We need a folding survey quadcopter with a methane detector on its roof. Gas utilities and landfill operators now walk their pipelines with handheld sniffers, and they want to fly them instead and film the leak too. Plan on 8,000 a year. Ready to fly with the detector it should weigh 6.87 kg, and with everything aboard never more than 9.2 kg. Without detector or camera it must hover for 0.9 hours on 570 W, at about 2,800 rpm so that neighbours put up with it. The camera gimbal exists already: 0.96 kg, a four-claw bayonet for a 42 mm port with a 20 mm connector. It hangs 190 mm below its port and mustn't touch the ground.

Crews work alone, outdoors, from -20 to 50 °C and in rain, so IP55. One person folds it by hand, without tools, into a case that measures 480 x 470 x 490 mm inside, legs on and detector off. They must be able to change one battery while the aircraft stays powered, and swap a broken leg by hand. People will drag it about, so each leg has to take 100 N sideways at the ground. Our charging stations are built for 44.76 V packs, and that won't change.

I'd like parts and labour to stay under 2,500 euros. We're a moulding and metalworking shop. We can't lay up composites, and every aircraft is put together by hand at a bench, so nobody should need three hands to plug something in.

**Design reasoning**

## What hover asks for

Without payload the aircraft may weigh 6.47 kg: the 6.87 kg budget less 0.4 kg for the detector. Each rotor then lifts 6.47 x 9.81 / 4 = 15.9 N. The ideal hover power is T^1.5 / √(2ρA), so propeller diameter decides endurance.

| Choice | Option | Result |
|---|---|---|
| Propeller | 400 mm | 456 W ideal, about 760 W at 60% efficiency: 0.69 h, fails |
| | **533 mm** | 342 W ideal, 570 W at 60%: 0.92 h |
| Energy | One 526 Wh pack | Power is lost at every change |
| | **Two 263 Wh packs** | One feeds while the other is changed |
| Folded arms | All level | Front and rear tubes cross at one height |
| | **Rear pins canted 21°** | Rear arms rise over the front ones |
| Frame | Milled from plate | A block of 175 x 272 x 30 mm, 3.9 kg, mostly chips: too dear for a 2,500 euro aircraft |
| | **Die-cast** | Near final shape; only the interfaces are cut |

Front and rear motors stand 582 mm apart, which leaves at least 49 mm between the tips. At 2,800 rpm the propeller needs a thrust coefficient of 0.074, which suits its 254 mm pitch.

## Motors without gears

At 570 W each motor takes 142 W. At 293 rad/s that is at most 0.49 N m, even with all losses counted as torque. At 9.2 kg it grows with thrust to 0.69 N m, just inside the 0.7 N m rating if the 60% holds; torque and winding heat have to be measured. At 4,300 rpm it is 1.15 N m, against a peak of 1.4. The four rotors then lift 150 N, 1.66 times the greatest weight.

So a bought 24-slot outrunner kit drives each propeller directly. Two 688 bearings carry the shaft; 37 N of thrust is small beside a static rating of about 0.6 kN. The motors hang under the arms, which leaves the pod tops free for radio and satellite antennas above the discs.

Each blade turns on a 6 mm shoulder screw, held in both hub and hub plate. A blade pulls an estimated 726 N at 4,300 rpm, or 13 MPa in double shear.

## Arms that fold but don't rattle

Full thrust puts 37 N x 0.314 m = 11.6 N m on a front hinge. A 4 mm pin guides the fold. In flight, a sleeve on an M33x2 thread draws a shallow cone over tongue and knuckle. Backing it off 13 mm, six and a half turns, frees the arm. A draw latch would be quicker, but wouldn't take up wear all round.

The sleeve is nylon, but its cone is an aluminium ring, which expands as the aluminium hinge does. A 100 N spring keeps friction on the thread, and a Hall switch reports the sleeve's position.

Bought carbon tubes of 25 x 23 mm suit a shop without lay-up. Their stress is low, 37 N x 0.29 m / 435 mm³ = 25 MPa against several hundred, but their lowest modes, an estimated 40 to 60 Hz, overlap the rotors' range of 47 to 72 Hz. Lifting 40 Hz over 72 takes 3.2 times the stiffness, a tube of about 37 mm at this wall, with hinge and pod to match. I keep the slim tube and balance each rotor to 1 g mm and each propeller to 2 g mm. That leaves 3 g mm x (450 rad/s)² = 0.6 N.

## One casting between arms, legs and batteries

The centre frame is 30 mm high with a 2 mm deck. A screwed 1 mm floor closes it to a box, and two ribs join the leg pads. It is cast without slides, so its stubs are cored from below and every window has draft.

The legs lean 26° and put the camera port 218 mm above the ground. With 100 N sideways at the ground and half of 9.2 kg standing on it, the leg plug sees 23.9 + 4.9 = 28.8 N m at its cross-pin hole, about 80 MPa nominal in 6061. A quarter-turn collar releases the leg.

The gimbal hangs on four dampers rated 500 g each; 0.96 kg centred under the port puts 240 g on each, plus a share of the port's own weight. A wire loop catches the plate if they pull out.

## Clean air for detector and electronics

The detector's inlet stands about 225 mm above the blades, in air that the rotors draw down. Air passes a water-repellent membrane, the laser cell and the pump, and leaves at the rear. Four keyhole studs and one knurled thumb screw hold the detector, so that it comes off without a hex key before the aircraft goes into its case. The screw stands 18 mm behind the detector's shell; at 6 mm its 12 mm head would touch the shell and leave fingers no room.

Two fans cool the heat sink behind the nose. A baffle makes them draw through the roof's inlets, not from the warm hull.

## Pieces and processes

| Pieces | Material | Process and what it asks |
|---|---|---|
| Frame, pod cradles, motor bases, bells, leg sockets | A380 | Die-cast; draft, then machined seats |
| Body shell, sleeves, collars, tees, gimbal bracket, blades | PA6-GF30 | Moulded; stiff where loaded |
| Nose, roof, belly, detector shells | PC-ABS | Moulded; thin, even walls |
| Pack cases and lids | PC-ABS V0 | Moulded, welded |
| Antenna covers, lenses | PC | Moulded; pass radio or light |
| Arm roots, knuckles, cone rings, leg plugs | 6061-T6 | Turned; roots and knuckles also milled |
| Hubs | 7075-T6 | Milled; pivot seats H7 |
| Floor, baffle, hub plates, carriers, tray | 5052-H32 | Stamped, some bent |
| Rails, heat sink | 6063-T6 | Sawn from extrusion |
| Shafts; rotor rings | 303; S235 | Turned |
| Gaskets and pads | Foam; thermal pads silicone | Die-cut |

Tubes, motor kits, bearings, dampers, cameras, cells, laser cell and pump are bought.

## Leads, bench and field

Both packs feed the power board under the deck. Two power leads, a command lead and a coaxial cable run through each hinge's bore, with a coil in the tube to pay out for folding. Roof and belly each have one coupling with a service loop, and the flexes of their cameras and rangers are folded back once, so an assembler plugs a cover in while holding it 100 mm off.

The order is frame, heat sink with its boards, arms, shell, power board, nose, floor, roof, belly, legs, gimbal mount and detector. The packs come last, and then their lock, a T of three arms across their rear faces. Turned 90° one way it frees one pack, turned the other way the other, and an arm always stays behind the pack that feeds. A plain bar would free both, and the one that stays, held only by friction, could slide out, drop and cut the power.

## Check against the brief

The model that follows doesn't yet have four changes called for below, the lower mass, the thicker casting, the sealed floor and the arm strap; all hold up its release.

| Target | Verdict |
|---|---|
| 6.87 kg ready to fly | Missed: the pieces add up to an estimated 7.7 kg, 12% over. Lighter cells, which cost more, and thinner covers must take off 0.83 kg, which also brings the estimates back to 0.92 h and 2,800 rpm; what each can give, and whether such cells still carry the peak current, has to be worked out |
| 9.2 kg at most | Not shown: 7.7 + 0.96 = about 8.7 kg with detector and gimbal is 6% under, but estimated; a prototype must be weighed with all its leads |
| 0.9 h on 570 W | Missed at the present mass: without the detector, (7.3 / 6.47)^1.5 gives about 680 W and 0.77 h. At 6.47 kg, 0.92 h passes by only 2%, rests on the assumed 60% and empties both packs; a landing reserve needs more energy or less mass; to be tested |
| About 2,800 rpm | About 6% higher until mass comes off; to be tested |
| 44.76 V packs | Met: 12 cells x 3.73 V; the stations' contacts must be asked of the buyer |
| Gimbal port; 190 mm below it | Met when standing: 42 mm ring, 20 mm connector, 218 - 190 = 28 mm clear; what a hard landing takes of that is still to be worked out |
| Case 480 x 470 x 490 mm | Estimated 430 x 420 x 442 mm folded; to be tested |
| Fold and change a leg by hand | A thumb screw frees the detector, but its locking patch wears with use; that it stays tight in flight has to be tested. Threaded sleeves and quarter-turn collars need no tools, but the sleeves' cones lean only about 2° and can stick; to be tested, and made steeper if hands can't free them |
| Battery change under power | The lock frees one pack at a time, and hot-swap switches provide the rest; to be tested |
| 100 N sideways on a leg | Missed for want of margin: the leg's plug has enough, as even three times 80 MPa at its hole stays under 6061's yield of about 275, but the frame sees an estimated 73 MPa, and twice that at the floor screws, near A380's yield. The casting must be thickened round those screws until its yield is 1.5 times the stress, and that mass saved elsewhere; how much, and where, has to be worked out, and the frame then tested |
| IP55 | Missed as drawn: the belly only sheds and drains water, has no gasket, and lies open to the power board through the floor's 40 x 48 mm window. The floor must be sealed at its edge and round the leads in that window, and the aircraft then tested |
| -20 to 50 °C | Heater foils and fans are fitted, but the fans don't cool the packs; the cells' heat at 50 °C must be calculated, then tested |
| 2,500 euros | Not costed; parts and labour must be priced. Casting, moulding, stamping and bought tubes serve it, and suit 8,000 a year |
| No third hand to plug in | Couplings and service loops are there for it; to be tested |

Other points stay open. The flight controller filters each rotor's frequency out of the inertial unit's signal, but the arm modes still need a tap test, to work out the shake at resonance; too much calls for the stiffer tube. The Hall switch can't tell how tight a sleeve is. So that no arm folds in flight, the flight controller must refuse take-off until all four switches read closed, and a test must show that the loosest sleeve they pass still holds its hinge. No catch holds a folded arm, and the front ones can swing out on the way into the case; they need a strap.

design.py (build123d, millimetres) builds the pieces and their assembly, and ends with product, the parts list, where each made piece names the folder of its shop programs. Its other words: bodies: what moves as one, the first standing still; joins: how the copies of a body hold; joints: a tree, each at 0 in the pose drawn; stops: copies that meet at the end of a range; followers: pushed along until they touch; springs: their two ends; cables: drawn only; order: each copy with the way it comes from, and how far; show: about six seconds of the product at work; carries: the load of its use; yearly: how many are made in a year; spec: the ratings, loads, sizes and flows of such a product; drives: what moves each axis; tools: tool points with their payload; balances: it walks, flies, swims or balances; tolerances: datums, sizes and fits that matter, by piece. Part 1 of 5:

FILE: design.py
"""Folding survey quadcopter with a methane detector on its roof. The nose points to -y."""

import math
from collections import namedtuple
from functools import cache

from build123d import *


# ---------------------------------------------------------------- hull
HALF_WIDTH, NOSE_Y, TAIL_Y = 64, -134, 120
NOSE_HALF, SHOULDER_Y, NOSE_SEAM = 35, -95, -91
BELLY_Z, BELLY_SEAM, CHIN_Z, ROOF_SEAM, ROOF_Z = 255, 260.5, 267, 408, 413
WALL, GATE_RELIEF, SHELL_GATE_Y = 1.8, 0.4, -45
SHELL_FILLET, WALL_FILLET, SMALL_FILLET, CREASE_FILLET = 1, 0.8, 0.6, 2  # in the inside corners of the mouldings
BAY_FLOOR, BAY_CEILING, BAY_FRONT, BAY_DRAFT = 293.4, 386.6, -43, 0.6
SPINE_HALF, DECK_Z, BULKHEAD_Y = 12, 389, -45.6
TOWER_ROOM_FOOT, TOWER_ROOM_HEAD = 289.5, 390.5  # tower and spine run out through the decks' fillets
KEEL_HALF, KEEL_FRONT, KEEL_REAR, KEEL_Z = 25, -68, 70, 235
ROOF_RIBS, ROOF_RIB_PITCH, ROOF_RIB_HEIGHT = 10, 5.5, 3
PILOT_D, PILOT_SMALL_D = 2.3, 1.75  # for thread-forming screws of 2.9 and 2.2

# ---------------------------------------------------------------- windows and screws of the hull
CAMERA_D, PILOT_CAMERA_D, RANGER_D, RANGER_PITCH, BEACON_D, FLOOD_D = 12, 22, 9, 12.4, 12, 16
CAMERA_SEAT, CAMERA_BODY_D, CAMERA_BACK, CAMERA_TAIL_D, CAMERA_FLAT, CARRIER_T = 4, 14, 11, 9, 3.5, 2
EYE_Z, PILOT_CAMERA_X, NOSE_RANGER_X, NOSE_EYE = 390.5, -10, 19, (50.7, -124)
SIDE_EYE_Y, SIDE_EYE_Z, SIDE_FACE = 59, 400.5, 66.5
NOSE_EYE_Y, SIDE_EYE_X, ROOF_EYE_Z = NOSE_EYE[1] + 0.6, SIDE_FACE - 0.7, ROOF_Z + 1.2
TAIL_EYE_X = 38
ROOF_EYE, ROOF_RANGER_Y, ROOF_BEACON_Y, ROOF_FLOOD_Y, BUTTON = (29, 99), 98, 20, 56, (47, 99)
KEEL_EYES_Y, KEEL_RANGER_Y, KEEL_BEACON_Y, KEEL_FLOOD_Y = (-46, 50), -22, 2, 26
CHEEK_SCREW, NOSE_SCREW, YOKE_SCREW = (66.5, -98, 387.5), (41, -126.5, 330), (15.5, 281)
ROOF_SCREWS, ROOF_SCREW_SEAT = [(46, -108), (58.5, -84), (58.5, -33), (58.5, 29), (58.5, 94)], 410
TAIL_SCREW = (21, 114.5)  # holds the roof down on its gasket across the tail
PAYLOAD_STUDS, TONGUE_SCREW, KEYHOLE_SLIDE = [(30, -95), (30, -65)], (0, -3), 5
SPARE_INSERT, SENSOR_PLATE = (31, -38), (80, 22)
CREASE_Z, CREASE_END, CREASE_DEPTH = (305, 362), (62, 372), 0.8
PORT_X, PORT_Y, PORT_SIZE, PORT_DEPTH, PORT_COVER_SINK, PEG_D = 43, -2, (17, 44), 3, 0.6, 3.6
AIR_INLET, AIR_OUTLET, VENT_DEPTH, POCKET_FLOOR = (17.5, -114.5), (41.5, 61), 4, 1.4
GASKET_T, SEAL_GAP, SEAL_FOOT = 1.5, 1, 292  # the foam is squeezed by a third
DECK_SEAL_T, DECK_SEAL_INSET, CHIN_STRIP = 5, 0.5, (58, 11)
ROOF_RIM = ROOF_SEAM + SEAL_GAP
BELLY_SCREWS, BELLY_SCREW_SEAT = [(23, -117), (54, -32), (54, 62), (26, 109)], 258

# ---------------------------------------------------------------- frame and what it carries
ARM_Z, FRAME_HALF_HEIGHT, FRAME_WALL = 276, 15, 2
FRAME_TOP, FRAME_BOTTOM = ARM_Z + FRAME_HALF_HEIGHT, ARM_Z - FRAME_HALF_HEIGHT
STUB_HALF, STUB_LENGTH, SPIGOT_D, SPIGOT_LENGTH, ROOT_SCREWS = 15, 27, 25, 32, (8, 16)
STUB_WINDOW, STUB_WINDOW_AT = (20, 23), 15.5
LEG_PAD_X, LEG_PAD_HALF, LEG_SCREW_Y, LEG_SCREW_Z = 64.5, 23.5, 19, (266, 286)
CAST_STOCK, WINDOW_DRAFT = 0.6, 3
RIB_Y, RIB_FOOT, FLOOR_T, FLOOR_WINDOW, FLOOR_WINDOW_Y = 6, 284, 1, (40, 48), -78
FLOOR_Z, FLOOR_PILLARS, RIB_PILLARS = FRAME_BOTTOM - FLOOR_T, [(54, -80), (54, 84)], [(56, -RIB_Y), (56, RIB_Y)]
POWER_BOARD, POWER_BOARD_Y, POWER_BOARD_Z, POWER_BOARD_HOLES = (72, 100), 5, 281, (64, 92)
BOARD_T = 1.6
SINK_HALF, SINK_BACK, SINK_BASE, SINK_RIB, SINK_TIPS, SINK_HEIGHT = 45, -104.5, 3.5, 6, -128, 66
SINK_PORT_Y, SINK_TOP = SINK_BACK - SINK_RIB / 2, FRAME_TOP + SINK_HEIGHT
FAN_X, FAN_SIZE, FAN_HOLES, FAN_T = 14, 25, 20, 10
FAN_Y, FAN_TOP = SINK_PORT_Y - FAN_HOLES / 2, SINK_TOP + FAN_T
BAFFLE_Y, BAFFLE_T, BAFFLE_BEND_R, BAFFLE_NOTCH = -101, 1, 1, (42, 1.2)
STACK_Z, STACK_BOARD, STACK_HOLES, COMPUTER_T, STACK_GAP = 324, (72, 54), (64, 46), 6, 10
IMU_Y, IMU_HOLES = -64, 32
RECEIVER_Y, RECEIVER_HOLES, RECEIVER_Z = 38, 52, DECK_Z + 4
COMPASS_Y = 90  # on the deck, 160 from the packs' leads
COMPUTER_SOCKETS, COMPUTER_SOCKET_Y, HUB_SOCKET_X, HUB_SOCKET_PITCH = (-24, -17, -10, -3.5, 3.5, 10, 17, 24), 20.5, 18, 7
COUPLING, COUPLING_BACK, COUPLING_NOSE, COUPLING_GRIP, COUPLING_Y, ROOF_COUPLING_X = (22, 6), 10, 5, 6, -34, 38
GIMBAL_SOCKET_Y = -84

# ---------------------------------------------------------------- packs
PACK_Z, PACK_HALF_HEIGHT, PACK_INNER, PACK_OUTER, PACK_FRONT, PACK_REAR = 340, 45.5, 12.5, 72.5, -42, 122
RAIL_X, RAIL_SIZE, RAIL_Y, RAIL_LENGTH, RAIL_HOLES, RAIL_PLAY = 22, (6, 5), 38, 150, 124, 0.25
RAIL_LEAD_IN, RAIL_LEAD_ANGLE = 2.2, 30
RAIL_SEAT = PACK_Z - BAY_FLOOR + (RAIL_X - RAIL_SIZE[0] / 2 - SPINE_HALF) * math.tan(math.radians(BAY_DRAFT))
SOCKET_X, SOCKET_SIZE, SOCKET_HOLES, SOCKET_SEAT = 36, (14, 30), 44, -49.8
SOCKET_GASKET, SOCKET_GASKET_T, SOCKET_PLINTH, FACE_SEAL_T = (20, 37), 2, 2.8, 2
SWELL_PAD, EDGE_PAD, EDGE_PAD_X, PACK_VENT, PACK_VENT_D, VENT_PATCH_D = (120, 64, 8), (120, 30, 6), 46, (-30, 24), 6, 12
LOCK_Y, LOCK_LENGTH, LOCK_HUB, LOCK_HUB_D, LOCK_STOP_D, LOCK_STOP_ARC, LOCK_STOP_T, LOCK_TURN = 122.1, 62, 7, 24, (14.8, 19.2), 40, 1.3, 90
DETENT_HEIGHT, DETENT_SPAN, LOCK_MAGNET, LOCK_MAGNET_AT, LOCK_SHOULDER = 0.6, (4.5, 10.5), (3, 2), (-5.4, -5.4), 10

# ---------------------------------------------------------------- arms
TUBE_D, TUBE_WALL = 25, 1
HINGE_D, HINGE_BORE, PIN_AT, PIN_D, LUG_R = 34, 16, (-9, 12), 4, 5
LUG_HALF, BUSH_D, BUSH_FLANGE, CHEEK_HALF, PIN_SEAT = 5.75, 5.5, 0.75, 6.55, 12
TONGUE_FLAT, TONGUE_END, TONGUE_END_D, KNUCKLE_FACE = -3, 12, 33.1, -1
THREAD_D, THREAD_PITCH, THREAD_END, KNUCKLE_NOSE_D, KNUCKLE_END, TUBE_START = 33, 2, 35, 28, 45, 15
CLOCK_PIN_D, CLOCK_PIN_LENGTH, CLOCK_PIN_R, POD_PEG_D, POD_PEG_AT = 2, 6, 11.5, 4, -32
SLEEVE_D, SLEEVE_RIB_D, SLEEVE_LENGTH, SLEEVE_RIBS, SLEEVE_THREAD, SLEEVE_TRAVEL = 39, 42, 44, 12, (18.5, 33), 13
CONE_RING_D, CONE_RING_END, SLEEVE_SPRING_D = 36, 13, (30.6, 28.2)
HALL_AT, HALL_D, MAGNET_D, MAGNET_T, HINGE_PAD = -4, 4, 36.3, 2, (4, 13, 5)
GLAND_T, TUBE_GROMMET, TUBE_DRAIN_AT, TUBE_DRAIN_D = 6, -62, -70, 2
Lead = namedtuple("Lead", "d y z")  # its place in the arm's grommets
PLUS_LEAD, MINUS_LEAD, COMMAND_LEAD, COAX_LEAD, HALL_LEAD = Lead(2.8, 0, -3), Lead(2.8, 0, 3), Lead(1.4, 3, 0), Lead(1.2, -3, 0), Lead(1, 0, 0)
PHASE_LEAD_D, PHASE_LEAD_PITCH = 2.6, 6
CAPACITOR_D, CAPACITOR_LENGTH, CAPACITOR_END, CAPACITOR_PITCH = 16, 31.5, -2, 7.5
Arm = namedtuple("Arm", "motor heading reach shoulder fold cant roll")
FRONT = Arm(motor=(364, -287), heading=-30, reach=305, shoulder=-23, fold=110, cant=0, roll=3.5)
REAR = Arm(motor=(316, 293), heading=35, reach=275, shoulder=-20, fold=120, cant=21, roll=2)

# ---------------------------------------------------------------- pods and antennas
POD_IN, POD_OUT, POD_HALF, POD_DROP, POD_TILT, POD_SPLIT = -38, 32, 15.2, 28, 3, 0.2
TOWER_IN, TOWER_TOP, SKIRT = 5, 24, (15, 27, -20)
CLAMP_AT, CLAMP_HALF, CLAMP_BOSS, CLAMP_SEAT = (-25, -6.5), 16.5, 8.6, 7
CRADLE_FLOOR, MOTOR_SCREWS, MOTOR_PILOT_D, PHASE_SLOT, PHASE_SLOT_AT = 2.5, (22, 16), 19, (5.4, 19), (16.7, -2)
WEB_AT, WEB_DRAFT, ESC_Z, ESC_BOARD, ESC_HOLES, ESC_PAD, ESC_GAP = 20.5, 1, -1.5, (24, 42), [(8, 17.5), (-8, 0.2)], 1, 0.8
MAST_AT, MAST_TOP, MAST_SCREW_Z = 19, 32, 28.5
ANTENNA_TOP, RTK_AT, RTK_BASE_D, RTK_TOP_D, RTK_RIM, RTK_TOP = 88.5, 20, 49, 41, 27.5, 68
LAMP_SIZE, LAMP_WINDOW, LAMP_BOARD, LAMP_BOARD_T, OPTIC_D, OPTIC_Y = (15, 34), (12, 30), (11, 28), 1, 9, 4.8
LENS_ROOT_FILLET, RTK_GLUE_GAP, RTK_SPIGOT = 0.5, 0.6, 2.5

# ---------------------------------------------------------------- motors and propellers
MOTOR_D, BASE_RIM, BELL_RIM, BELL_FOOT = 67, -5, -26, -29
STATOR_D, STATOR_BORE, STATOR_TOP, STATOR_STACK, SLOTS, POLES, AIR_GAP = 60, 20, -9, 9, 24, 28, 0.4
RING_BORE, RING_TOP, RING_FOOT = 64.4, -5.6, -22
SHAFT_D, BEARING_D, BEARING_WIDTH, BEARING_Z, SHAFT_TOP, SHAFT_COLLAR = 8, 16, 5, (-9.5, -20), -3.8, 11
HUB_SIZE, HUB_T, HUB_SCREWS, PLATE_T, PIVOT_R, PIVOT_D = (60, 19), 4, 18, 2, 22, 6
ROOT_D, ROOT_T, WASHER_T, PROP_D = 19, 6.5, 1, 533
BLADE_SPRING_T, PIVOT_SEAT, HUB_SADDLE = 2, 2.5, 27
HUB_FOOT = BELL_FOOT - HUB_T
BLADE_Z = HUB_FOOT - WASHER_T - ROOT_T / 2
PLATE_TOP = BLADE_Z - ROOT_T / 2 - BLADE_SPRING_T
PIVOT_LENGTH = PIVOT_SEAT + WASHER_T + ROOT_T + BLADE_SPRING_T + PLATE_T
# radius, chord, lead and height of the nose, pitch angle, thickness; the helix outboard is 254 mm a turn
BLADE = [(25, 15, 7.5, 0, 0, 6), (33, 19, 9.5, 0.4, 4, 6.3), (44, 29, 11, 2.2, 16, 6.2), (57, 44, 13, 3.8, 23, 5.4),
         (72, 51, 14, 4.5, 24, 4.8), (95, 50, 14, 4.5, 22, 4.3), (125, 44, 13, 4.5, 18, 3.7), (160, 37, 11.5, 4.5, 14, 3),
         (195, 30, 10, 4.5, 11.5, 2.4), (225, 25, 8.5, 4.5, 10, 2), (246, 21, 7, 4.5, 9.5, 1.7), (258, 16, 3.5, 4.5, 9, 1.4),
         (PROP_D / 2, 7, -3, 4.5, 9, 1.2)]
BLADE_EDGE, BLADE_FOLD = 0.95, (-125, 136)

# ---------------------------------------------------------------- legs, measured up the strut from the skid's axis
SKID_X, SKID_Z, SKID_D, SKID_LENGTH, SPLAY, STRUT_D = 194, 15, 20, 320, 26, 22
TEE_HALF, TEE_TOP, TEE_WALL, STRUT_FOOT = 21, 40, 1.9, 11
CAP_D, CAP_LENGTH, CAP_END = 27, 22, 3
COLLAR_FOOT, COLLAR_BAND, COLLAR_TOP, COLLAR_D, COLLAR_BAND_D, COLLAR_TURN = 239, 248, 263, 34, 37, 90
STRUT_TOP, SOCKET_MOUTH, PLUG_TOP, PLUG_D, NECK_D, BARREL_D = 243.2, 245.7, 266, 20, 26, 30
LUG_FOOT, LUG_TOP, LUG_ARC, KEY_AT, KEY_D, SOCKET_FLANGE = 255, 259, 60, 249, 3, 3

# ---------------------------------------------------------------- gimbal mount
PORT_CENTRE, PORT_D, PORT_FOOT, PORT_TOP, PORT_SCREW_R = -130, 42, 218, 240, 16.5
DAMPER_PLATE_Z, DAMPER_PLATE_T, DAMPER_ARM, BEND_R = 226.5, 2.5, 8, 3
Damper = namedtuple("Damper", "radius heading tilt height")
DAMPERS = [Damper(85.5, -41, 40, 210.5), Damper(78.5, 46, 28, 213.5)]
DAMPER_GAP, DAMPER_NECK, DAMPER_BALL, EYE_D, EYE_T = 15, 6, 15, 14, 2.4
BRACE_Z, KNEE_AT, FOOT_AT, GUSSET_LEAN = 242.5, (49.5, -165), (44, -56), 1.6
LATCH_ANGLE, LATCH_R, LATCH_PIN, LATCH_TIP, LATCH_LIFT, LATCH_T, STEM_R, STEM_D = 247, 17.4, (2.6, 4), -6.2, 2.6, 2.5, 14.5, 2.5
LATCH_SPRING_D, LATCH_WIRE, LATCH_COILS, LATCH_FREE = 4.4, 0.4, 4, 9
LOOP_WIDTH, LOOP_SLACK, LOOP_WIRE = 10.4, 7, 1

# ---------------------------------------------------------------- detector
CASE_FRONT, CASE_SEAM, CASE_REAR, CASE_FLOOR, CASE_TOP = -129, -73, -21, 417, 482
CASE_HALF, BROW_HALF, BROW_Z, CASE_BEVEL, CASE_WALL = 42, 46.5, 461, 12, 1.6
DOOR_SIZE, DOOR_Z, DOOR_T, WELL_D, WELL_DEPTH = (39, 29), 436.5, 2, 16, 7
WELL_MOUTH_D, WELL_LEAD_ANGLE = 17, 20
VISOR_Z, VISOR_HALF_HEIGHT, VISOR_T, STATUS_EYE = 470, 9.5, 1.2, (34.5, 472)
TRAY_Z, TRAY_T, TRAY_HALF, TRAY_FRONT, TRAY_REAR, TAB_TOP = 419.5, 2.5, 36, -124, -26, 433.5
TAB_X, TAB_WIDTH, TAB_SCREW_Z, TRAY_POSTS, POST_LENGTH = 15.5, 9, 428.5, [(30, -109), (30, -50)], 38
ISOLATOR, ISOLATOR_Y, ISOLATOR_T, CELL_X, PUMP_X, SENSOR_BOARD = (52, 70), -73, 2.5, 10, -16, (68, 67)
TIE_AT, TIE_FRONT, TIE_LENGTH, TIE_FLOOR, FILTER_T, FILTER_BORE, MEMBRANE_T = (38, 464), -116, 85, 2, 2, 12, 0.3


# ================================================================ sketches and features
CUT, KEEP = Mode.SUBTRACT, Mode.INTERSECT
SIDES = (1, -1)
UP, DOWN, FORE, AFT = (0, 0, 1), (0, 0, -1), (0, -1, 0), (0, 1, 0)


def sin(degrees):
    return math.sin(math.radians(degrees))


def cos(degrees):
    return math.cos(math.radians(degrees))


def tan(degrees):
    return math.tan(math.radians(degrees))


def mirrored(points):
    """Each point and its twin across x = 0."""
    return [(side * x, *rest) for x, *rest in points for side in SIDES]


def symmetric(half):
    """The corners of an outline from those of its right half."""
    return [*half, *((-x, *rest) for x, *rest in reversed(half))]


def rectangle(width, height, radius=0, at=(0, 0)):
    return [(at[0] + i * width / 2, at[1] + j * height / 2, radius) for i, j in ((1, -1), (1, 1), (-1, 1), (-1, -1))]


def four(width, height):
    """A pattern of four holes."""
    return [corner[:2] for corner in rectangle(width, height)]


def outline(corners, inset=0):
    """A sketch through corners (x, y) or (x, y, radius), drawn inward by inset."""
    points = [Vector(c[0], c[1]) for c in corners]
    hand = math.copysign(1, sum(a.cross(b).Z for a, b in zip(points, points[1:] + points[:1])))
    turns = []
    for k, corner in enumerate(corners):
        come, go = (points[k] - points[k - 1]).normalized(), (points[(k + 1) % len(points)] - points[k]).normalized()
        inward = Vector(-come.Y - go.Y, come.X + go.X) * (hand / (1 + come.dot(go)))
        tip, bend = points[k] + inward * inset, come.get_angle(go)
        if len(corner) < 3 or not corner[2]:
            turns.append([tip])
            continue
        radius = max(corner[2] - math.copysign(1, come.cross(go).Z * hand) * inset, 0.2)
        run, rise = radius * tan(bend / 2), radius * (1 / cos(bend / 2) - 1)
        turns.append([tip - come * run, tip + (go - come).normalized() * rise, tip + go * run])
    edges = []
    for turn, following in zip(turns, turns[1:] + turns[:1]):
        if len(turn) == 3:
            edges.append(Edge.make_three_point_arc(*turn))
        if (following[0] - turn[-1]).length > 1e-6:
            edges.append(Edge.make_line(turn[-1], following[0]))
    return Face(Wire(edges))


def flatted(d, flat):
    """A circle with a flat toward y."""
    with BuildSketch() as section:
        Circle(d / 2)
        with Locations((0, flat)):
            Rectangle(d, d, align=(Align.CENTER, Align.MIN), mode=CUT)
    return section.sketch


def level(axis, at):
    """The sketch plane across an axis: its coordinates are (y, z), (x, z) or (x, y)."""
    return {"X": Plane.YZ.offset(at), "Y": Plane.XZ.offset(-at), "Z": Plane.XY.offset(at)}[axis]


def lofted(sections, axis="Z"):
    """A ruled solid through sections (place on the axis, corners, inset)."""
    return Solid.make_loft([level(axis, at) * outline(*section).outer_wire() for at, *section in sections], ruled=True)


def drafted(corners, start, end, draft=0, axis="Z", mode=Mode.ADD, end_fillet=0):
    """Extrudes an outline along an axis; it narrows toward the end by the draft angle."""
    solid = lofted([(start, corners), (end, corners, abs(end - start) * tan(draft))], axis)
    add(rounded(solid, end_fillet, axis, end) if end_fillet else solid, mode=mode)


def rim(solid, axis, *places):
    """The edges that lie across an axis at these places."""
    k = "XYZ".index(axis)
    return [edge for edge in solid.edges() if any(all(abs(tuple(edge @ t)[k] - at) < 0.001 for t in (0, 0.5, 1)) for at in places)]


def rounded(solid, radius, axis, *places):
    """Fillets the edges of a room or a skin that lie across an axis at these places."""
    return solid.fillet(radius, rim(solid, axis, *places))


def blended(sections, axis, run):
    """As lofted, but each crease is rounded over that run of the axis on both sides."""
    def mixed(first, second, share):
        return first + (second - first) * share if isinstance(first, int | float) else [mixed(*pair, share) for pair in zip(first, second)]

    stretches, start = [], sections[0]
    for before, crease, after in zip(sections, sections[1:], sections[2:]):
        come, go = (mixed(crease, other, run / abs(other[0] - crease[0])) for other in (before, after))
        stretches += [(start, come), (come, mixed(crease, mixed(come, go, 0.5), 0.5), go)]
        start = go
    first, *others = (Solid.make_loft([level(axis, at) * outline(*section).outer_wire() for at, *section in stretch]) for stretch in (*stretches, (start, sections[-1])))
    return first.fuse(*others, glue=True).solid()


def round_solid(at, way, d, length, draft=0):
    end_d, plane = d - 2 * length * tan(draft), Plane(at, z_dir=way)
    return Solid.make_cone(d / 2, end_d / 2, length, plane) if draft else Solid.make_cylinder(d / 2, length, plane)


def boss(at, way, d, length, draft=0):
    add(round_solid(at, way, d, length, draft))


def rooted_boss(at, way, d, length, draft):
    """A boss with a fillet where it stands on its wall."""
    flange = d + 2 * SMALL_FILLET + 0.2
    profile = [(0, -0.5), (flange, -0.5), (flange, 0), (d, 0, SMALL_FILLET), (d - 2 * length * tan(draft), length), (0, length)]
    with Locations(Plane(at, z_dir=way)):
        turned(profile)


def bore(at, way, d, length, draft=0):
    add(round_solid(at, way, d, length, draft), mode=CUT)


def turned(profile, axis="Z", mode=Mode.ADD):
    """Revolves a profile of (diameter, place on the axis[, corner radius])."""
    if axis == "Z":
        add(Solid.revolve(Plane.XZ * outline([(d / 2, *rest) for d, *rest in profile]), 360, Axis.Z), mode=mode)
    else:
        add(Solid.revolve(outline([(at, d / 2, *rest) for d, at, *rest in profile]), 360, Axis.X), mode=mode)


def sector(inner_d, outer_d, start, arc, foot, top, mode=Mode.ADD):
    """Part of a ring about z, from the angle start."""
    section = Plane.XZ * outline([(inner_d / 2, foot), (outer_d / 2, foot), (outer_d / 2, top), (inner_d / 2, top)])
    add(Solid.revolve(section, arc, Axis.Z).rotate(Axis.Z, start), mode=mode)


def drafted_sector(inner_d, outer_d, start, arc, foot, top, true_at, draft=0.8):
    """The same as a solid that narrows upward; its sizes hold at the height true_at."""
    wires = []
    for z in (foot, top):
        inset = (z - true_at) * tan(draft)
        angles = [start + arc * (k + 1) / 2 - k * math.degrees(2 * inset / inner_d) for k in (-1, 0, 1)]
        inner, outer = ([(r * cos(a), r * sin(a), z) for a in angles] for r in (inner_d / 2 + inset, outer_d / 2 - inset))
        wires.append(Wire([Edge.make_three_point_arc(*inner), Edge.make_line(inner[2], outer[2]), Edge.make_three_point_arc(*outer[::-1]), Edge.make_line(outer[0], inner[0])]))
    return Solid.make_loft(wires, ruled=True)


COARSE_PITCH = {2: 0.4, 2.5: 0.45, 3: 0.5, 4: 0.7}
Drilling = namedtuple("Drilling", "at along d depth thread", defaults=[0])  # thread: its length, if the hole is tapped


def tapped(at, along, size, length):
    return Drilling(tuple(at), tuple(along), size, length + 4 * COARSE_PITCH[size], length)


def drill(holes):
    """Cuts drilled and tapped holes, each with the drill's point."""
    tools = []
    for at, along, d, depth, thread in holes:
        core = (d - COARSE_PITCH[d] if thread else d) / 2
        mouth = [(d / 2, 0), (d / 2, thread), (core, thread)] if thread else [(core, 0)]
        section = Plane.XZ * outline([(0, 0), *mouth, (core, depth), (0, depth + core / tan(59))])
        tools.append(Plane(at, z_dir=along) * Solid.revolve(section, 360, Axis.Z))
    add(tools, mode=CUT)


def point(place, x=0, y=0, z=0):
    """A point of a placed piece, in the frame that it is placed in."""
    return (place * Pos(x, y, z)).position


def direction(place, x=0, y=0, z=0):
    return point(place, x, y, z) - place.position


def facing(at, way, across=None):
    """The place of a piece whose z points along way."""
    return Plane(at, x_dir=across, z_dir=way).location


# ================================================================ where the limbs stand
def arm_place(arm, side):
    """On the tube's axis at the sleeve's mouth: x outward, z up."""
    heading = arm.heading if side > 0 else 180 - arm.heading
    return Pos(side * arm.motor[0], arm.motor[1], ARM_Z) * Rot(Z=heading) * Pos(-arm.reach, 0, 0)


def fold_side(arm, side):
    """1 where the arm folds toward its own y, -1 where it folds away from it."""
    return side if arm is FRONT else -side


def hinge_place(arm, side):
    """The arm's place, rolled so that z is the pin and the arm folds toward y."""
    return arm_place(arm, side) * Rot(X=arm.cant if fold_side(arm, side) > 0 else 180 - arm.cant)


def pod_place(arm, side):
    return arm_place(arm, side) * Pos(arm.reach, 0, 0) * Rot(X=-fold_side(arm, side) * arm.roll)


def leg_place(side):
    """On the skid's axis: z up the strut, x outward."""
    return Rot(Z=90 - 90 * side) * Pos(SKID_X, 0, SKID_Z) * Rot(Y=-SPLAY)


def damper_place(damper, side):
    """At the ball's middle, about the gimbal port: z along the damper, x outward and down."""
    heading = damper.heading if side > 0 else 180 - damper.heading
    return Pos(0, PORT_CENTRE, damper.height) * Rot(Z=heading) * Pos(damper.radius, 0, 0) * Rot(Y=damper.tilt)


CORNERS = [(FRONT, 1), (FRONT, -1), (REAR, 1), (REAR, -1)]
MOTOR_SEAT = Pos(0, 0, -POD_DROP) * Rot(Y=-POD_TILT)


# ================================================================ hull
TAIL = [(HALF_WIDTH, SHOULDER_Y, 8), (HALF_WIDTH, TAIL_Y - 12, 6), (HALF_WIDTH - 14, TAIL_Y, 6)]
HULL = symmetric([(NOSE_HALF, NOSE_Y, 9), *TAIL])
CHIN = symmetric([(NOSE_HALF - 2, NOSE_Y + 6, 9), *TAIL])
STUB = symmetric([(STUB_HALF, 0), (STUB_HALF, -STUB_LENGTH + 5, 12), (STUB_HALF + 1.2, -STUB_LENGTH - 15)])


def stub_place(arm, side):
    """On the end face of one of the frame's stubs: y outward, z up."""
    return arm_place(arm, side) * Pos(arm.shoulder, 0, 0) * Rot(Z=-90)


def bulkhead_face(x):
    # It leans by the bay's draft only, so that the pack squeezes its face seal all round
    return BAY_FRONT - (x - SPINE_HALF) * tan(BAY_DRAFT)


def battery_bays():
    """The bay on each side of the spine; its front wall sweeps forward to the flank."""
    sections = []
    for x, y in ((SPINE_HALF, BAY_FRONT), (HALF_WIDTH - 10, bulkhead_face(HALF_WIDTH - 10)), (HALF_WIDTH + 0.4, BAY_FRONT - 27)):
        flare = (x - SPINE_HALF) * tan(BAY_DRAFT)
        low, high = BAY_FLOOR - flare, BAY_CEILING + flare
        sections.append((x, [(y, low, 3), (TAIL_Y + 5, low), (TAIL_Y + 5, high), (y, high, 3)]))
    bay = rounded(lofted(sections, "X"), SHELL_FILLET, "X", SPINE_HALF)
    return [bay, bay.mirror(Plane.YZ)]


def deck_room():
    return rounded(lofted([(DECK_Z, HULL, WALL + 0.3), (ROOF_SEAM, HULL, WALL)]), SHELL_FILLET, "Z", DECK_Z)


def spine_room():
    plan = rectangle(2 * (SPINE_HALF - 1.6), TAIL_Y - BULKHEAD_Y + 2, 2, (0, (TAIL_Y + BULKHEAD_Y) / 2 - 3.2))
    return lofted([(FRAME_TOP, plan, 1), (TOWER_ROOM_HEAD, plan)])


def tower_room():
    widths = ((NOSE_SEAM, HALF_WIDTH - WALL), (BAY_FRONT - 26.5, HALF_WIDTH - 2.1), (BULKHEAD_Y, HALF_WIDTH - 11.5))
    plan = symmetric([(half, y, CREASE_FILLET * (y == BULKHEAD_Y)) for y, half in widths])
    return lofted([(TOWER_ROOM_FOOT, plan), (TOWER_ROOM_HEAD, plan)])


def frame_room():
    return rounded(lofted([(BELLY_SEAM, HULL, WALL), (FRAME_TOP, HULL, WALL + 0.4)]), WALL_FILLET, "Z", FRAME_TOP)


def frame_notches():
    """Where the frame's rear stubs and leg pads stand out."""
    stub = lofted([(BELLY_SEAM - ARM_Z, STUB, -0.9), (FRAME_HALF_HEIGHT, STUB, -0.5)])
    pads = rectangle(2 * HALF_WIDTH + 8, 2 * LEG_PAD_HALF)
    return [*(stub_place(REAR, side) * stub for side in SIDES), lofted([(BELLY_SEAM, pads, -0.9), (FRAME_TOP, pads, -0.5)])]


def cheek_lug(inward, outward=3.5, half=4):
    """The D-shaped section of the lug round a cheek screw."""
    x, _, z = CHEEK_SCREW
    radius = min(half, inward + outward) - 0.3
    return [(x - inward, z - half), (x + outward, z - half, radius), (x + outward, z + half, radius), (x - inward, z + half)]


def flipped(corners, side):
    return [(side * x, *rest) for x, *rest in corners]


LOCK, LOCK_SLOT_START = facing((0, LOCK_Y, PACK_Z), AFT, (-1, 0, 0)), 90 - LOCK_TURN - LOCK_STOP_ARC / 2
RANGER_EYES = (-RANGER_PITCH / 2, RANGER_PITCH / 2)
RAIL_SCREWS = mirrored([(RAIL_X, RAIL_Y + end * RAIL_HOLES / 2) for end in SIDES])
DECK_SCREWS = mirrored([(RECEIVER_HOLES / 2, y) for y in (RECEIVER_Y, COMPASS_Y)])
SOCKET_SCREWS = mirrored([(SOCKET_X, SOCKET_SEAT, PACK_Z + end * SOCKET_HOLES / 2) for end in SIDES])
PACKS = [Pos(0, 0, PACK_Z) * Rot(Y=turn) for turn in (0, 180)]
PACK_SOCKETS = [pack * facing((SOCKET_X, SOCKET_SEAT, 0), AFT, (-1, 0, 0)) for pack in PACKS]  # the right one is turned over, like its pack
PACK_SEAM, PACK_WALL, LID_DRAFT = SOCKET_X - SOCKET_SIZE[0] / 2 - 2.2, 1.6, 0.6


def keyed(size, radius, cut):
    """A connector's section; its cut corner admits it one way only."""
    lower, (x, y, _), *others = rectangle(*size, radius)
    return [lower, (x, y - cut), (x - cut, y), *others]


def keyed_socket(start, end, play=0):
    """The nose of a pack's socket."""
    return lofted([(z, keyed(SOCKET_SIZE, 2, 4), -play) for z in (start, end)])


def detent(play=0):
    """A ridge along x with flanks of 45 degrees; with play, the notch that it drops into."""
    section = symmetric([(0.5 + DETENT_HEIGHT + 2 * play, 0), (0.5 + play, DETENT_HEIGHT + play)])
    return lofted([(DETENT_SPAN[0] - 2 * play, section), (DETENT_SPAN[1] + 2 * play, section)], "X")


def seal_reliefs():
    # The shell's front edges stand back for the foam strips; the cheek lugs set the gap
    edge = rectangle(4, ROOF_SEAM - SEAL_FOOT, 0, (HALF_WIDTH - 2, (ROOF_SEAM + SEAL_FOOT) / 2))
    return [lofted([(y, flipped(edge, side)) for y in (NOSE_SEAM, NOSE_SEAM + SEAL_GAP)], "Y") for side in SIDES]


@cache
def make_body_shell():
    with BuildPart() as shell:
        drafted(HULL, BELLY_SEAM, ROOF_SEAM)
        add([*battery_bays(), *frame_notches()], mode=CUT)
        add([deck_room(), frame_room()], mode=CUT)
        add([spine_room(), tower_room()], mode=CUT)
        split(bisect_by=level("Y", NOSE_SEAM), keep=Keep.BOTTOM)
        for side in SIDES:
            flank, out = side * (HALF_WIDTH - 0.5), (side, 0, 0)
            # sensor strip with two cameras and a ranger
            drafted(rectangle(2 * SIDE_EYE_Y + 20, 14.6, 5, (0, SIDE_EYE_Z - 0.3)), flank, side * (SIDE_FACE - 0.8), 12, "X")
            for y in (-SIDE_EYE_Y, SIDE_EYE_Y):
                boss((flank, y, SIDE_EYE_Z), out, CAMERA_D + 2.8, 3, 3)
                drafted(rectangle(1.8, CAMERA_BODY_D + 2, 0, (side * (SIDE_EYE_X - CAMERA_SEAT + 0.85), y)), DECK_Z, ROOF_SEAM, 0.55)  # the camera's seat
                bore((side * SIDE_FACE, y, SIDE_EYE_Z), (-side, 0, 0), CAMERA_D + 0.1, 6, 0.5)
            for y in RANGER_EYES:
                bore((side * SIDE_FACE, y, SIDE_EYE_Z), (-side, 0, 0), RANGER_D + 0.1, 6, 0.5)
            lug = flipped(cheek_lug(3.5), side)
            add(lofted([(NOSE_SEAM, lug), (NOSE_SEAM + 10, lug, 0.1), (NOSE_SEAM + 16, flipped(cheek_lug(3.5, -1.7, 2), side))], "Y"))
            bore((side * CHEEK_SCREW[0], NOSE_SEAM, CHEEK_SCREW[2]), AFT, PILOT_D + 0.1, 8, 0.5)
            # the pad that stops the pack before its contacts bottom
            pad = [(x, rectangle(2.4, 40 - x / 10, 0, (PACK_FRONT + (PACK_SEAM - x) * tan(LID_DRAFT) - 1.2, PACK_Z))) for x in (SPINE_HALF - 0.5, RAIL_X)]
            add(lofted([(side * x, section) for x, section in pad], "X"))
            drafted(rectangle(CAMERA_BODY_D + 1, 3.2, 0, (side * TAIL_EYE_X, TAIL_Y - CAMERA_SEAT + 1.55)), DECK_Z, ROOF_SEAM, 0.55)  # the camera's seat
            for x, y in ROOF_SCREWS[1:]:
                drafted(flipped([(x - 2.7, y - 2.7, 2.6), (HALF_WIDTH - 1, y - 2.7), (HALF_WIDTH - 1, y + 2.7), (x - 2.7, y + 2.7, 2.6)], side), DECK_Z, ROOF_SEAM, 0.7)
                bore((side * x, y, ROOF_SEAM), DOWN, PILOT_SMALL_D + 0.1, 17, 0.5)
            x, y = TAIL_SCREW
            drafted(flipped([(x + 2.7, y - 2.7, 2.6), (x + 2.7, TAIL_Y - 1), (x - 2.7, TAIL_Y - 1), (x - 2.7, y - 2.7, 2.6)], side), DECK_Z, ROOF_SEAM, 0.7)
            bore((side * x, y, ROOF_SEAM), DOWN, PILOT_SMALL_D + 0.1, 17, 0.5)
        add([*seal_reliefs(), *(socket * keyed_socket(BULKHEAD_Y - SOCKET_SEAT, BAY_FRONT - SOCKET_SEAT, 0.2) for socket in PACK_SOCKETS)], mode=CUT)
        for x, y, z in SOCKET_SCREWS:
            boss((x, BULKHEAD_Y, z), FORE, 5.2, BULKHEAD_Y - y, 2)
            bore((x, y, z), AFT, PILOT_SMALL_D, 5)
        for x, y in DECK_SCREWS:
            boss((x, y, DECK_Z), UP, 5.2, RECEIVER_Z - DECK_Z, 2)
            bore((x, y, RECEIVER_Z), DOWN, PILOT_SMALL_D, 5.5)
        for x, y in RAIL_SCREWS:
            bore((x, y, FRAME_TOP), UP, 3.4, DECK_Z - FRAME_TOP)
        # tail: windows, and the seat, stop, detents and switch of the battery lock
        for x, d in (*mirrored([(TAIL_EYE_X, CAMERA_D)]), *mirrored([(RANGER_PITCH / 2, RANGER_D)])):
            bore((x, TAIL_Y, SIDE_EYE_Z), FORE, d + 0.1, CAMERA_SEAT + 0.5, 0.5)
        boss((0, TAIL_Y, PACK_Z), AFT, 22, LOCK_Y - TAIL_Y, 3)
        with Locations(LOCK):
            sector(*LOCK_STOP_D, LOCK_SLOT_START + LOCK_TURN, LOCK_STOP_ARC, 0, LOCK_STOP_T)
            bore((*LOCK_MAGNET_AT, 0), DOWN, HALL_D + 0.2, 6, 0.5)
            with PolarLocations(0, 2):
                add(detent())
        bore((0, LOCK_Y, PACK_Z), FORE, 5, 6)
    return shell.part


def make_seam_strip():
    # drawn at its free thickness
    with BuildPart() as strip:
        drafted(rectangle(WALL, GASKET_T, 0, (0, NOSE_SEAM + SEAL_GAP - GASKET_T / 2)), SEAL_FOOT, ROOF_SEAM)
    return strip.part


def make_deck_seal():
    # Stuck on the frame's deck and over the front stubs; the nose and the shell's flanks press on its edge. Drawn at its free size
    front, corner, end = SINK_TIPS - 0.5, SINK_BACK - SINK_RIB - 1.5, BAY_FRONT - 21
    inside = symmetric([(26.5, front, 1), (26.5, -121, 2), (36, corner, 2), (SINK_HALF + 1.5, corner, 2), (56, -97, 2), (57, end + 1)])
    ends = symmetric([(HALF_WIDTH, NOSE_Y), (HALF_WIDTH, end - 8), (HALF_WIDTH - 3.2, end)])
    with BuildPart() as seal:
        with BuildSketch():
            add(outline(HULL, DECK_SEAL_INSET))
            add(outline(ends), mode=KEEP)
            add(outline(inside), mode=CUT)
        extrude(amount=DECK_SEAL_T)
    return seal.part


def socket_collar(thickness):
    # Foam round the nose of a pack's socket, drawn at its free thickness
    with BuildPart() as collar:
        extrude(outline(rectangle(*SOCKET_GASKET, 3)), thickness, dir=UP)
        add(keyed_socket(0, thickness), mode=CUT)
    return collar.part


def make_socket_gasket():
    """Between the socket's flange and the bulkhead."""
    return socket_collar(SOCKET_GASKET_T)


def make_pack_face_seal():
    """Between the bulkhead and the pack, round the mated contacts."""
    return socket_collar(FACE_SEAL_T)


def nose_skin(inset=0):
    return lofted([(BELLY_SEAM, CHIN, inset), (CHIN_Z, HULL, inset), (ROOF_SEAM, HULL, inset)])


HORN_WAIST = (NOSE_EYE[0] - 3.4, NOSE_EYE[1] + 22, EYE_Z - 2.3, 31.5)


def eye_swell(side, inset=0):
    """The horn that carries a front camera out of the nose's slanted cheek."""
    x, y = NOSE_EYE
    rings = ((x, y + inset, EYE_Z, 16.5), (x - 1, y + 11, EYE_Z - 0.8, 23), HORN_WAIST, (x - 5.7, NOSE_SEAM + inset / 2, EYE_Z - 3.5, 37))
    return Solid.make_loft([Wire.make_circle(d / 2 - inset, Plane((side * u, v, w), x_dir=(-side, 0, 0), z_dir=AFT)) for u, v, w, d in rings])


FAIRING_EDGE, FAIRING_MOUTH = [(HALF_WIDTH + 6.5, NOSE_SEAM - 9.5), (HALF_WIDTH - 0.1, NOSE_SEAM)], -20


def stub_fairings():
    """The blends from the cheeks into the front stubs."""
    foot = BELLY_SEAM - ARM_Z
    blend = [(y, [(16.6, foot), (half, -7, 6), (half, half - 0.2, half - 11), (-40, half - 0.2), (-40, foot)])
             for y, half in ((-39, 26), (-34, 25.9), (-30, 20.6), (-26, 18), (FAIRING_MOUTH, 16.8))]
    clip = lofted([(z, [(0, NOSE_Y - 9), (FAIRING_EDGE[0][0], NOSE_Y - 9), *FAIRING_EDGE, (0, NOSE_SEAM)]) for z in (BELLY_SEAM, ROOF_SEAM)])
    fairing = stub_place(FRONT, 1) * lofted(blend, "Y") & clip
    return [fairing, fairing.mirror(Plane.YZ)]


def stub_notches():
    """Open toward the seam, so that the nose slides on over the front stubs."""
    plan = [(STUB_HALF + 0.5, 5), *((x + 0.5, *rest) for x, *rest in STUB[1:3]), (-45, STUB[2][1]), (-45, 5)]
    notch = stub_place(FRONT, 1) * lofted([(z, plan, inset) for z, inset in ((-18, 0), (11, 0.1), (13.8, 1.3), (FRAME_HALF_HEIGHT + 0.3, 3.5))])
    notch = notch.rotate(Axis((0, NOSE_Y + 8, FRAME_TOP), (1, 0, 0)), 0.8)
    return [notch, notch.mirror(Plane.YZ)]


def cheek_creases():
    """Each cheek steps in along a line through its screw and out under its horn; the step fades toward the flank."""
    start, (end, top), (foot, knee) = NOSE_SCREW[0], CREASE_END, CREASE_Z
    first, last = (NOSE_Y + (x - NOSE_HALF) * (SHOULDER_Y - NOSE_Y) / (HALF_WIDTH - NOSE_HALF) for x in (start, end))
    plan = [(start, first + CREASE_DEPTH), (end, last), (end, NOSE_Y), (start, NOSE_Y)]
    face = [(start, foot), (end, foot), (end, top), (start, knee, 5)]
    crease = lofted([(z, plan) for z in (foot, top)]) & lofted([(y, face) for y in (NOSE_Y, SHOULDER_Y)], "Y")
    return [crease, crease.mirror(Plane.YZ)]


NOSE_PILOTS = [Drilling((x, y, ROOF_SEAM), DOWN, 1.7, 5) for x, y in mirrored(ROOF_SCREWS[:1])]


@cache
def nose_moulding():
    with BuildPart() as nose:
        add(nose_skin())
        add(cheek_creases(), mode=CUT)
        add([*(eye_swell(side) for side in SIDES), *stub_fairings()])
        for side in SIDES:
            drafted(flipped(cheek_lug(7.5), side), NOSE_SEAM, CHEEK_SCREW[1], 2, "Y")
        add([nose_skin(2), *(eye_swell(side, 2) for side in SIDES), *stub_notches()], mode=CUT)
        split(bisect_by=level("Y", NOSE_SEAM), keep=Keep.TOP)
        # bezels of the pilot camera and the ranger
        boss((PILOT_CAMERA_X, NOSE_Y + 1, EYE_Z), FORE, 33, 3, 35)
        bore((PILOT_CAMERA_X, NOSE_Y - 2, EYE_Z), AFT, PILOT_CAMERA_D + 4, 1.6, 50)
        bore((PILOT_CAMERA_X, NOSE_Y + 2, EYE_Z), FORE, PILOT_CAMERA_D, 4)
        drafted(rectangle(17, 31, 8.4, (NOSE_RANGER_X, EYE_Z)), NOSE_Y + 1, NOSE_Y - 2.4, 25, "Y")
        for z in RANGER_EYES:
            bore((NOSE_RANGER_X, NOSE_Y + 2, EYE_Z + z), FORE, RANGER_D + 0.1, 5, 0.5)
        for side in SIDES:
            seat = (side * NOSE_EYE[0], NOSE_EYE_Y + CAMERA_SEAT, EYE_Z)
            boss(seat, FORE, CAMERA_BODY_D + 1.8, 3)
            bore(seat, AFT, CAMERA_BODY_D + 0.4, 4, -1)
            bore((side * NOSE_EYE[0], NOSE_EYE[1], EYE_Z), AFT, CAMERA_D + 0.1, CAMERA_SEAT + 1, 0.5)
            x, y = ROOF_SCREWS[0]
            block = [(y + 2.7 - reach, rectangle(5.4 + reach / 25, 7.5 + reach / 50, 0, (side * x, ROOF_SEAM - 3 - reach / 100))) for reach in (0, 20)]
            add(lofted(block, "Y") & nose_skin(1))
            x, y, z = CHEEK_SCREW
            bore((side * x, NOSE_SEAM, z), FORE, 3.3, NOSE_SEAM - y, 0.6)
            x, y, z = NOSE_SCREW
            add(round_solid((side * x, y + 14, z), FORE, 19.6, 14, 23.5).cut(nose_skin(1)))
            add(round_solid((side * x, y - 5, z), AFT, 7.2, SINK_BACK - SINK_RIB - y + 5, 1) & nose_skin(1))
            bore((side * x, y, z), AFT, 3.6, SINK_BACK - SINK_RIB - y, 0.6)
            bore((side * x, y, z), FORE, 6.2, 6, -3)
            bore((side * YOKE_SCREW[0], NOSE_Y, YOKE_SCREW[1]), AFT, 3.4, 2)
    return nose.part


def make_nose_cover():
    with BuildPart() as nose:
        add(nose_moulding())
        drill(NOSE_PILOTS)
    return nose.part

def pocket(corners, depth, open_floor=()):
    """Sinks a pocket with an even wall into the roof, and slots its floor."""
    add(lofted([(ROOF_Z - depth - POCKET_FLOOR, corners, -0.9), (ROOF_Z - 1, corners, -1.5)]))
    add(lofted([(ROOF_Z - depth, corners, 0.6), (ROOF_Z, corners)]), mode=CUT)
    if open_floor:
        add([lofted([(ROOF_Z - depth - POCKET_FLOOR, slot), (ROOF_Z - depth, slot)]) for slot in open_floor], mode=CUT)


ALL_ROOF_SCREWS = mirrored([*ROOF_SCREWS, TAIL_SCREW])
DUCT_BAR = rectangle(2 * HALF_WIDTH, 2.4, 0, (0, BAFFLE_Y))
PAYLOAD_POINTS = mirrored([*PAYLOAD_STUDS, SPARE_INSERT])
ROOF_INSERTS = [*((x, y, ROOF_Z) for x, y in PAYLOAD_POINTS), (*TONGUE_SCREW, TRAY_Z)]


@cache
def make_roof():
    skin = lofted([(ROOF_RIM, HULL), (ROOF_RIM + 1.4, HULL, 0.02), (ROOF_Z - 1.2, HULL, 3), (ROOF_Z, HULL, 7)])
    with BuildPart() as roof:
        add(skin)
        add(lofted([(ROOF_RIM, HULL, WALL), (ROOF_Z - 2.6, HULL, 3.8), (ROOF_Z - WALL, HULL, 7.3)]), mode=CUT)
        with GridLocations(ROOF_RIB_PITCH, 0, ROOF_RIBS, 1):
            drafted(rectangle(2.2, 184, 0, (0, -6)), ROOF_Z, ROOF_Z + ROOF_RIB_HEIGHT, 6)
        with Locations((0, ROOF_BEACON_Y, ROOF_Z)):
            # the beacon's guard: a ring and four fins
            boss((0, 0, 0), UP, 28.5, ROOF_RIB_HEIGHT, 6)
            bore((0, 0, 0), UP, 24.5, ROOF_RIB_HEIGHT, -6)
            with PolarLocations(0, 4, 45):
                drafted(rectangle(6.6, 2, 0, (10.2, 0)), 0, ROOF_RIB_HEIGHT + 2.5, 4)
        add(lofted([(ROOF_Z - 1, DUCT_BAR, -0.4), (ROOF_RIM, DUCT_BAR)]) & skin)  # closes the fans' duct
        for y, d in ((ROOF_BEACON_Y, BEACON_D), (ROOF_FLOOD_Y, FLOOD_D)):
            boss((0, y, ROOF_Z), UP, d + 4.5, ROOF_RIB_HEIGHT, 6)
            bore((0, y, ROOF_Z + ROOF_RIB_HEIGHT), DOWN, d + 0.1, 5, 0.5)
        # the raised plate of the upward cameras and ranger
        plate = rectangle(*SENSOR_PLATE, 10.5, (0, ROOF_EYE[1]))
        drafted(plate, ROOF_Z, ROOF_EYE_Z, 40)
        add(lofted([(ROOF_Z - WALL, plate, 1), (ROOF_EYE_Z - WALL, plate, 2)]), mode=CUT)
        for side in SIDES:
            # air inlet, air outlet and payload port
            (x, y), (u, v) = flipped([AIR_INLET, AIR_OUTLET], side)
            pocket(rectangle(28, 22, 2.5, (x, y)), VENT_DEPTH, [rectangle(23, 2.4, 0, (x, y + 4.6 * k)) for k in (-1.5, -0.5, 0.5, 1.5)])
            pocket(rectangle(19, 48, 2.5, (u, v)), VENT_DEPTH, [rectangle(2.4, 42, 0, (u + 5 * k, v)) for k in (-1, 0, 1)])
            pocket(rectangle(*PORT_SIZE, 2.5, (side * PORT_X, PORT_Y)), PORT_DEPTH, [rectangle(5.2, 11.2, 1.5, (side * PORT_X, PORT_Y - 10))])
            bore((side * PORT_X, PORT_Y, ROOF_Z), DOWN, PEG_D, PORT_DEPTH + POCKET_FLOOR)
            boss((side * ROOF_EYE[0], ROOF_EYE[1], ROOF_EYE_Z), UP, 17, 0.4, 40)
            boss((side * ROOF_EYE[0], ROOF_EYE[1], ROOF_EYE_Z - CAMERA_SEAT), UP, CAMERA_BODY_D + 1, 2.5, -2)
            bore((side * ROOF_EYE[0], ROOF_EYE[1], ROOF_Z + 2), DOWN, CAMERA_D + 0.1, CAMERA_SEAT + 1, 0.5)
            bore((side * RANGER_PITCH / 2, ROOF_RANGER_Y, ROOF_EYE_Z), DOWN, RANGER_D, WALL)
        bore((*BUTTON, ROOF_Z), DOWN, 10, WALL)
        for x, y in ALL_ROOF_SCREWS:
            add(round_solid((x, y, ROOF_SEAM), UP, 7.2, 3.3, -2) & skin)
            boss((x, y, ROOF_RIM), DOWN, 6, ROOF_RIM - ROOF_SEAM, 2)
            bore((x, y, ROOF_SCREW_SEAT), UP, 4.9, 4, -2)
            bore((x, y, ROOF_SEAM), UP, 2.8, 2)
        for x, y in PAYLOAD_POINTS:
            boss((x, y, ROOF_Z - 1), DOWN, 7.5, 6, 1)
        boss((*TONGUE_SCREW, ROOF_Z), UP, 7.8, TRAY_Z - ROOF_Z, 1.5)
        for insert in ROOF_INSERTS:
            bore(insert, DOWN, 4, 5.5)
    return roof.part


def make_roof_gasket():
    # drawn at its free thickness
    with BuildPart() as gasket:
        extrude(outline(HULL), GASKET_T, dir=UP)
        extrude(outline(HULL, WALL) - outline(DUCT_BAR), GASKET_T, dir=UP, mode=CUT)
    return gasket.part


def make_port_cover():
    """Soft lid, buttoned into a roof pocket; the notch lets a payload's lead out."""
    with BuildPart() as cover:
        plan = rectangle(*PORT_SIZE, 2.5)
        add(lofted([(-PORT_DEPTH, plan, 0.55), (-PORT_COVER_SINK, plan, 0.07)]))
        drafted(rectangle(3, 20, 1.4, (0, 8)), -PORT_COVER_SINK, 0.8, 5)
        drafted(rectangle(6, 19, 2.5, (0, -13.5)), -PORT_DEPTH, 0, 0, mode=CUT)
        under = -PORT_DEPTH - POCKET_FLOOR
        turned([(0, -PORT_DEPTH), (PEG_D + 0.1, -PORT_DEPTH), (PEG_D + 0.1, under), (PEG_D + 0.8, under - 0.4), (PEG_D - 1, under - 2.4), (0, under - 2.4)])
    return cover.part


KEEL = rectangle(2 * KEEL_HALF, KEEL_REAR - KEEL_FRONT, 9, (0, (KEEL_FRONT + KEEL_REAR) / 2))
PORT_LEAD, GROMMET_D, LEAD_D = (0, 7), 6, 2.2
DRAINS = mirrored([(13, KEEL_FRONT + 10), (13, KEEL_REAR - 10)])


def belly_skin():
    return lofted([(BELLY_Z, CHIN, 5), (BELLY_SEAM - 1.5, CHIN, 0.02), (BELLY_SEAM, CHIN)])


@cache
def make_belly_cover():
    with BuildPart() as cover:
        add(belly_skin())
        add(lofted([(KEEL_Z, KEEL, 5), (KEEL_Z + 4, KEEL, 0.6), (BELLY_Z, KEEL)]))
        fillet(cover.faces().filter_by(Plane.XY).group_by(Axis.Z)[1][0].inner_wires()[0].edges(), SHELL_FILLET)
        drafted(rectangle(6, 16, 0, (HALF_WIDTH, SHELL_GATE_Y)), BELLY_SEAM, BELLY_SEAM - GATE_RELIEF, mode=CUT)
        floor, keel_floor, keel_knee = BELLY_Z + WALL, KEEL_Z + WALL, KEEL_Z + 4.8
        add(rounded(lofted([(floor, CHIN, 5.8), (BELLY_SEAM, CHIN, WALL)]), CREASE_FILLET, "Z", floor), mode=CUT)
        add(rounded(lofted([(keel_floor, KEEL, 5.8), (keel_knee, KEEL, 2.4), (floor, KEEL, 1.75)]), CREASE_FILLET, "Z", keel_floor, keel_knee), mode=CUT)
        # downward windows
        for y in KEEL_EYES_Y:
            rooted_boss((0, y, keel_floor), UP, CAMERA_BODY_D + 1.2, CAMERA_SEAT - WALL, 2)
            bore((0, y, KEEL_Z), UP, CAMERA_D + 0.1, CAMERA_SEAT, 0.5)
        for x, y, d in (*((x, KEEL_RANGER_Y, RANGER_D) for x in RANGER_EYES), (0, KEEL_BEACON_Y, BEACON_D), (0, KEEL_FLOOD_Y, FLOOD_D)):
            bore((x, y, KEEL_Z), UP, d, WALL)
        drafted(rectangle(11.2, 5.2, 1.5, (0, GIMBAL_SOCKET_Y)), BELLY_Z, BELLY_Z + WALL, mode=CUT)  # the gimbal mount plugs in from outside
        for x, y in DRAINS:
            bore((x, y, KEEL_Z), UP, 2, WALL)
        for x, y in mirrored(BELLY_SCREWS):
            rooted_boss((x, y, floor), UP, 9.7, FLOOR_Z - floor, 4)
            bore((x, y, BELLY_Z), UP, 6.6, BELLY_SCREW_SEAT - BELLY_Z, 3)
            bore((x, y, BELLY_SCREW_SEAT), UP, 3.4, FLOOR_Z - BELLY_SCREW_SEAT)
        for x, y in mirrored([FOOT_AT]):
            rooted_boss((x, y, floor), UP, 7, FLOOR_Z - floor, 2)
            bore((x, y, BELLY_Z), UP, 3.5, FLOOR_Z - BELLY_Z, 0.6)
    return cover.part


# ================================================================ centre frame
FRAME = symmetric([(31, -124.5, 6), (61, -92.5, 8), (61, 104, 6), (46, 117, 6)])
FRAME_UNDERSIDE = FRAME_TOP - FRAME_WALL
POWER_SCREWS = [(x, POWER_BOARD_Y + y) for x, y in four(*POWER_BOARD_HOLES)]
SINK_SCREWS = mirrored([(FAN_X + FAN_HOLES / 2, SINK_PORT_Y)])
IMU_SCREWS = mirrored([(IMU_HOLES / 2, IMU_Y)])
LEG_SCREWS = [(y, z) for y in (-LEG_SCREW_Y, LEG_SCREW_Y) for z in LEG_SCREW_Z]
FLOOR_SCREWS = mirrored(FLOOR_PILLARS + RIB_PILLARS)
FLOOR_HOLES = [*mirrored([*BELLY_SCREWS, FOOT_AT]), *FLOOR_SCREWS]
FRAME_HOLES = [
    *(tapped((x, y, FRAME_BOTTOM), UP, 3, 7) for x, y in FLOOR_HOLES),
    *(tapped((x, y, POWER_BOARD_Z), UP, 3, 5.5) for x, y in POWER_SCREWS),
    *(tapped((x, y, FRAME_TOP), DOWN, 3, 6) for x, y in IMU_SCREWS),
    *(tapped((x, NOSE_Y + 2, z), AFT, 3, 11) for x, z in mirrored([YOKE_SCREW])),  # through boss and wall
    *(Drilling(tuple(point(stub_place(*corner), 0, -back, FRAME_HALF_HEIGHT)), DOWN, 3.2, 5) for corner in CORNERS for back in ROOT_SCREWS)]
LEG_HOLES = [tapped((side * LEG_PAD_X, y, z), (-side, 0, 0), 3, 8) for side in SIDES for y, z in LEG_SCREWS]


STUB_CORE = rectangle(*STUB_WINDOW, 2, (0, -STUB_WINDOW_AT))


def stub_cores():
    """Each stub is cored from below, and so is the corner behind it; the bore is cut through the walls that remain."""
    behind = rectangle(STUB_WINDOW[0] + 2, 14, 2, (0, -SPIGOT_LENGTH - 6.5))
    cores = [lofted([(-FRAME_HALF_HEIGHT, plan), (top, plan, 0.7)]) for plan, top in ((STUB_CORE, SPIGOT_D / 2 - 0.6), (behind, FRAME_HALF_HEIGHT - FRAME_WALL))]
    return [stub_place(*corner) * core for corner in CORNERS for core in cores]
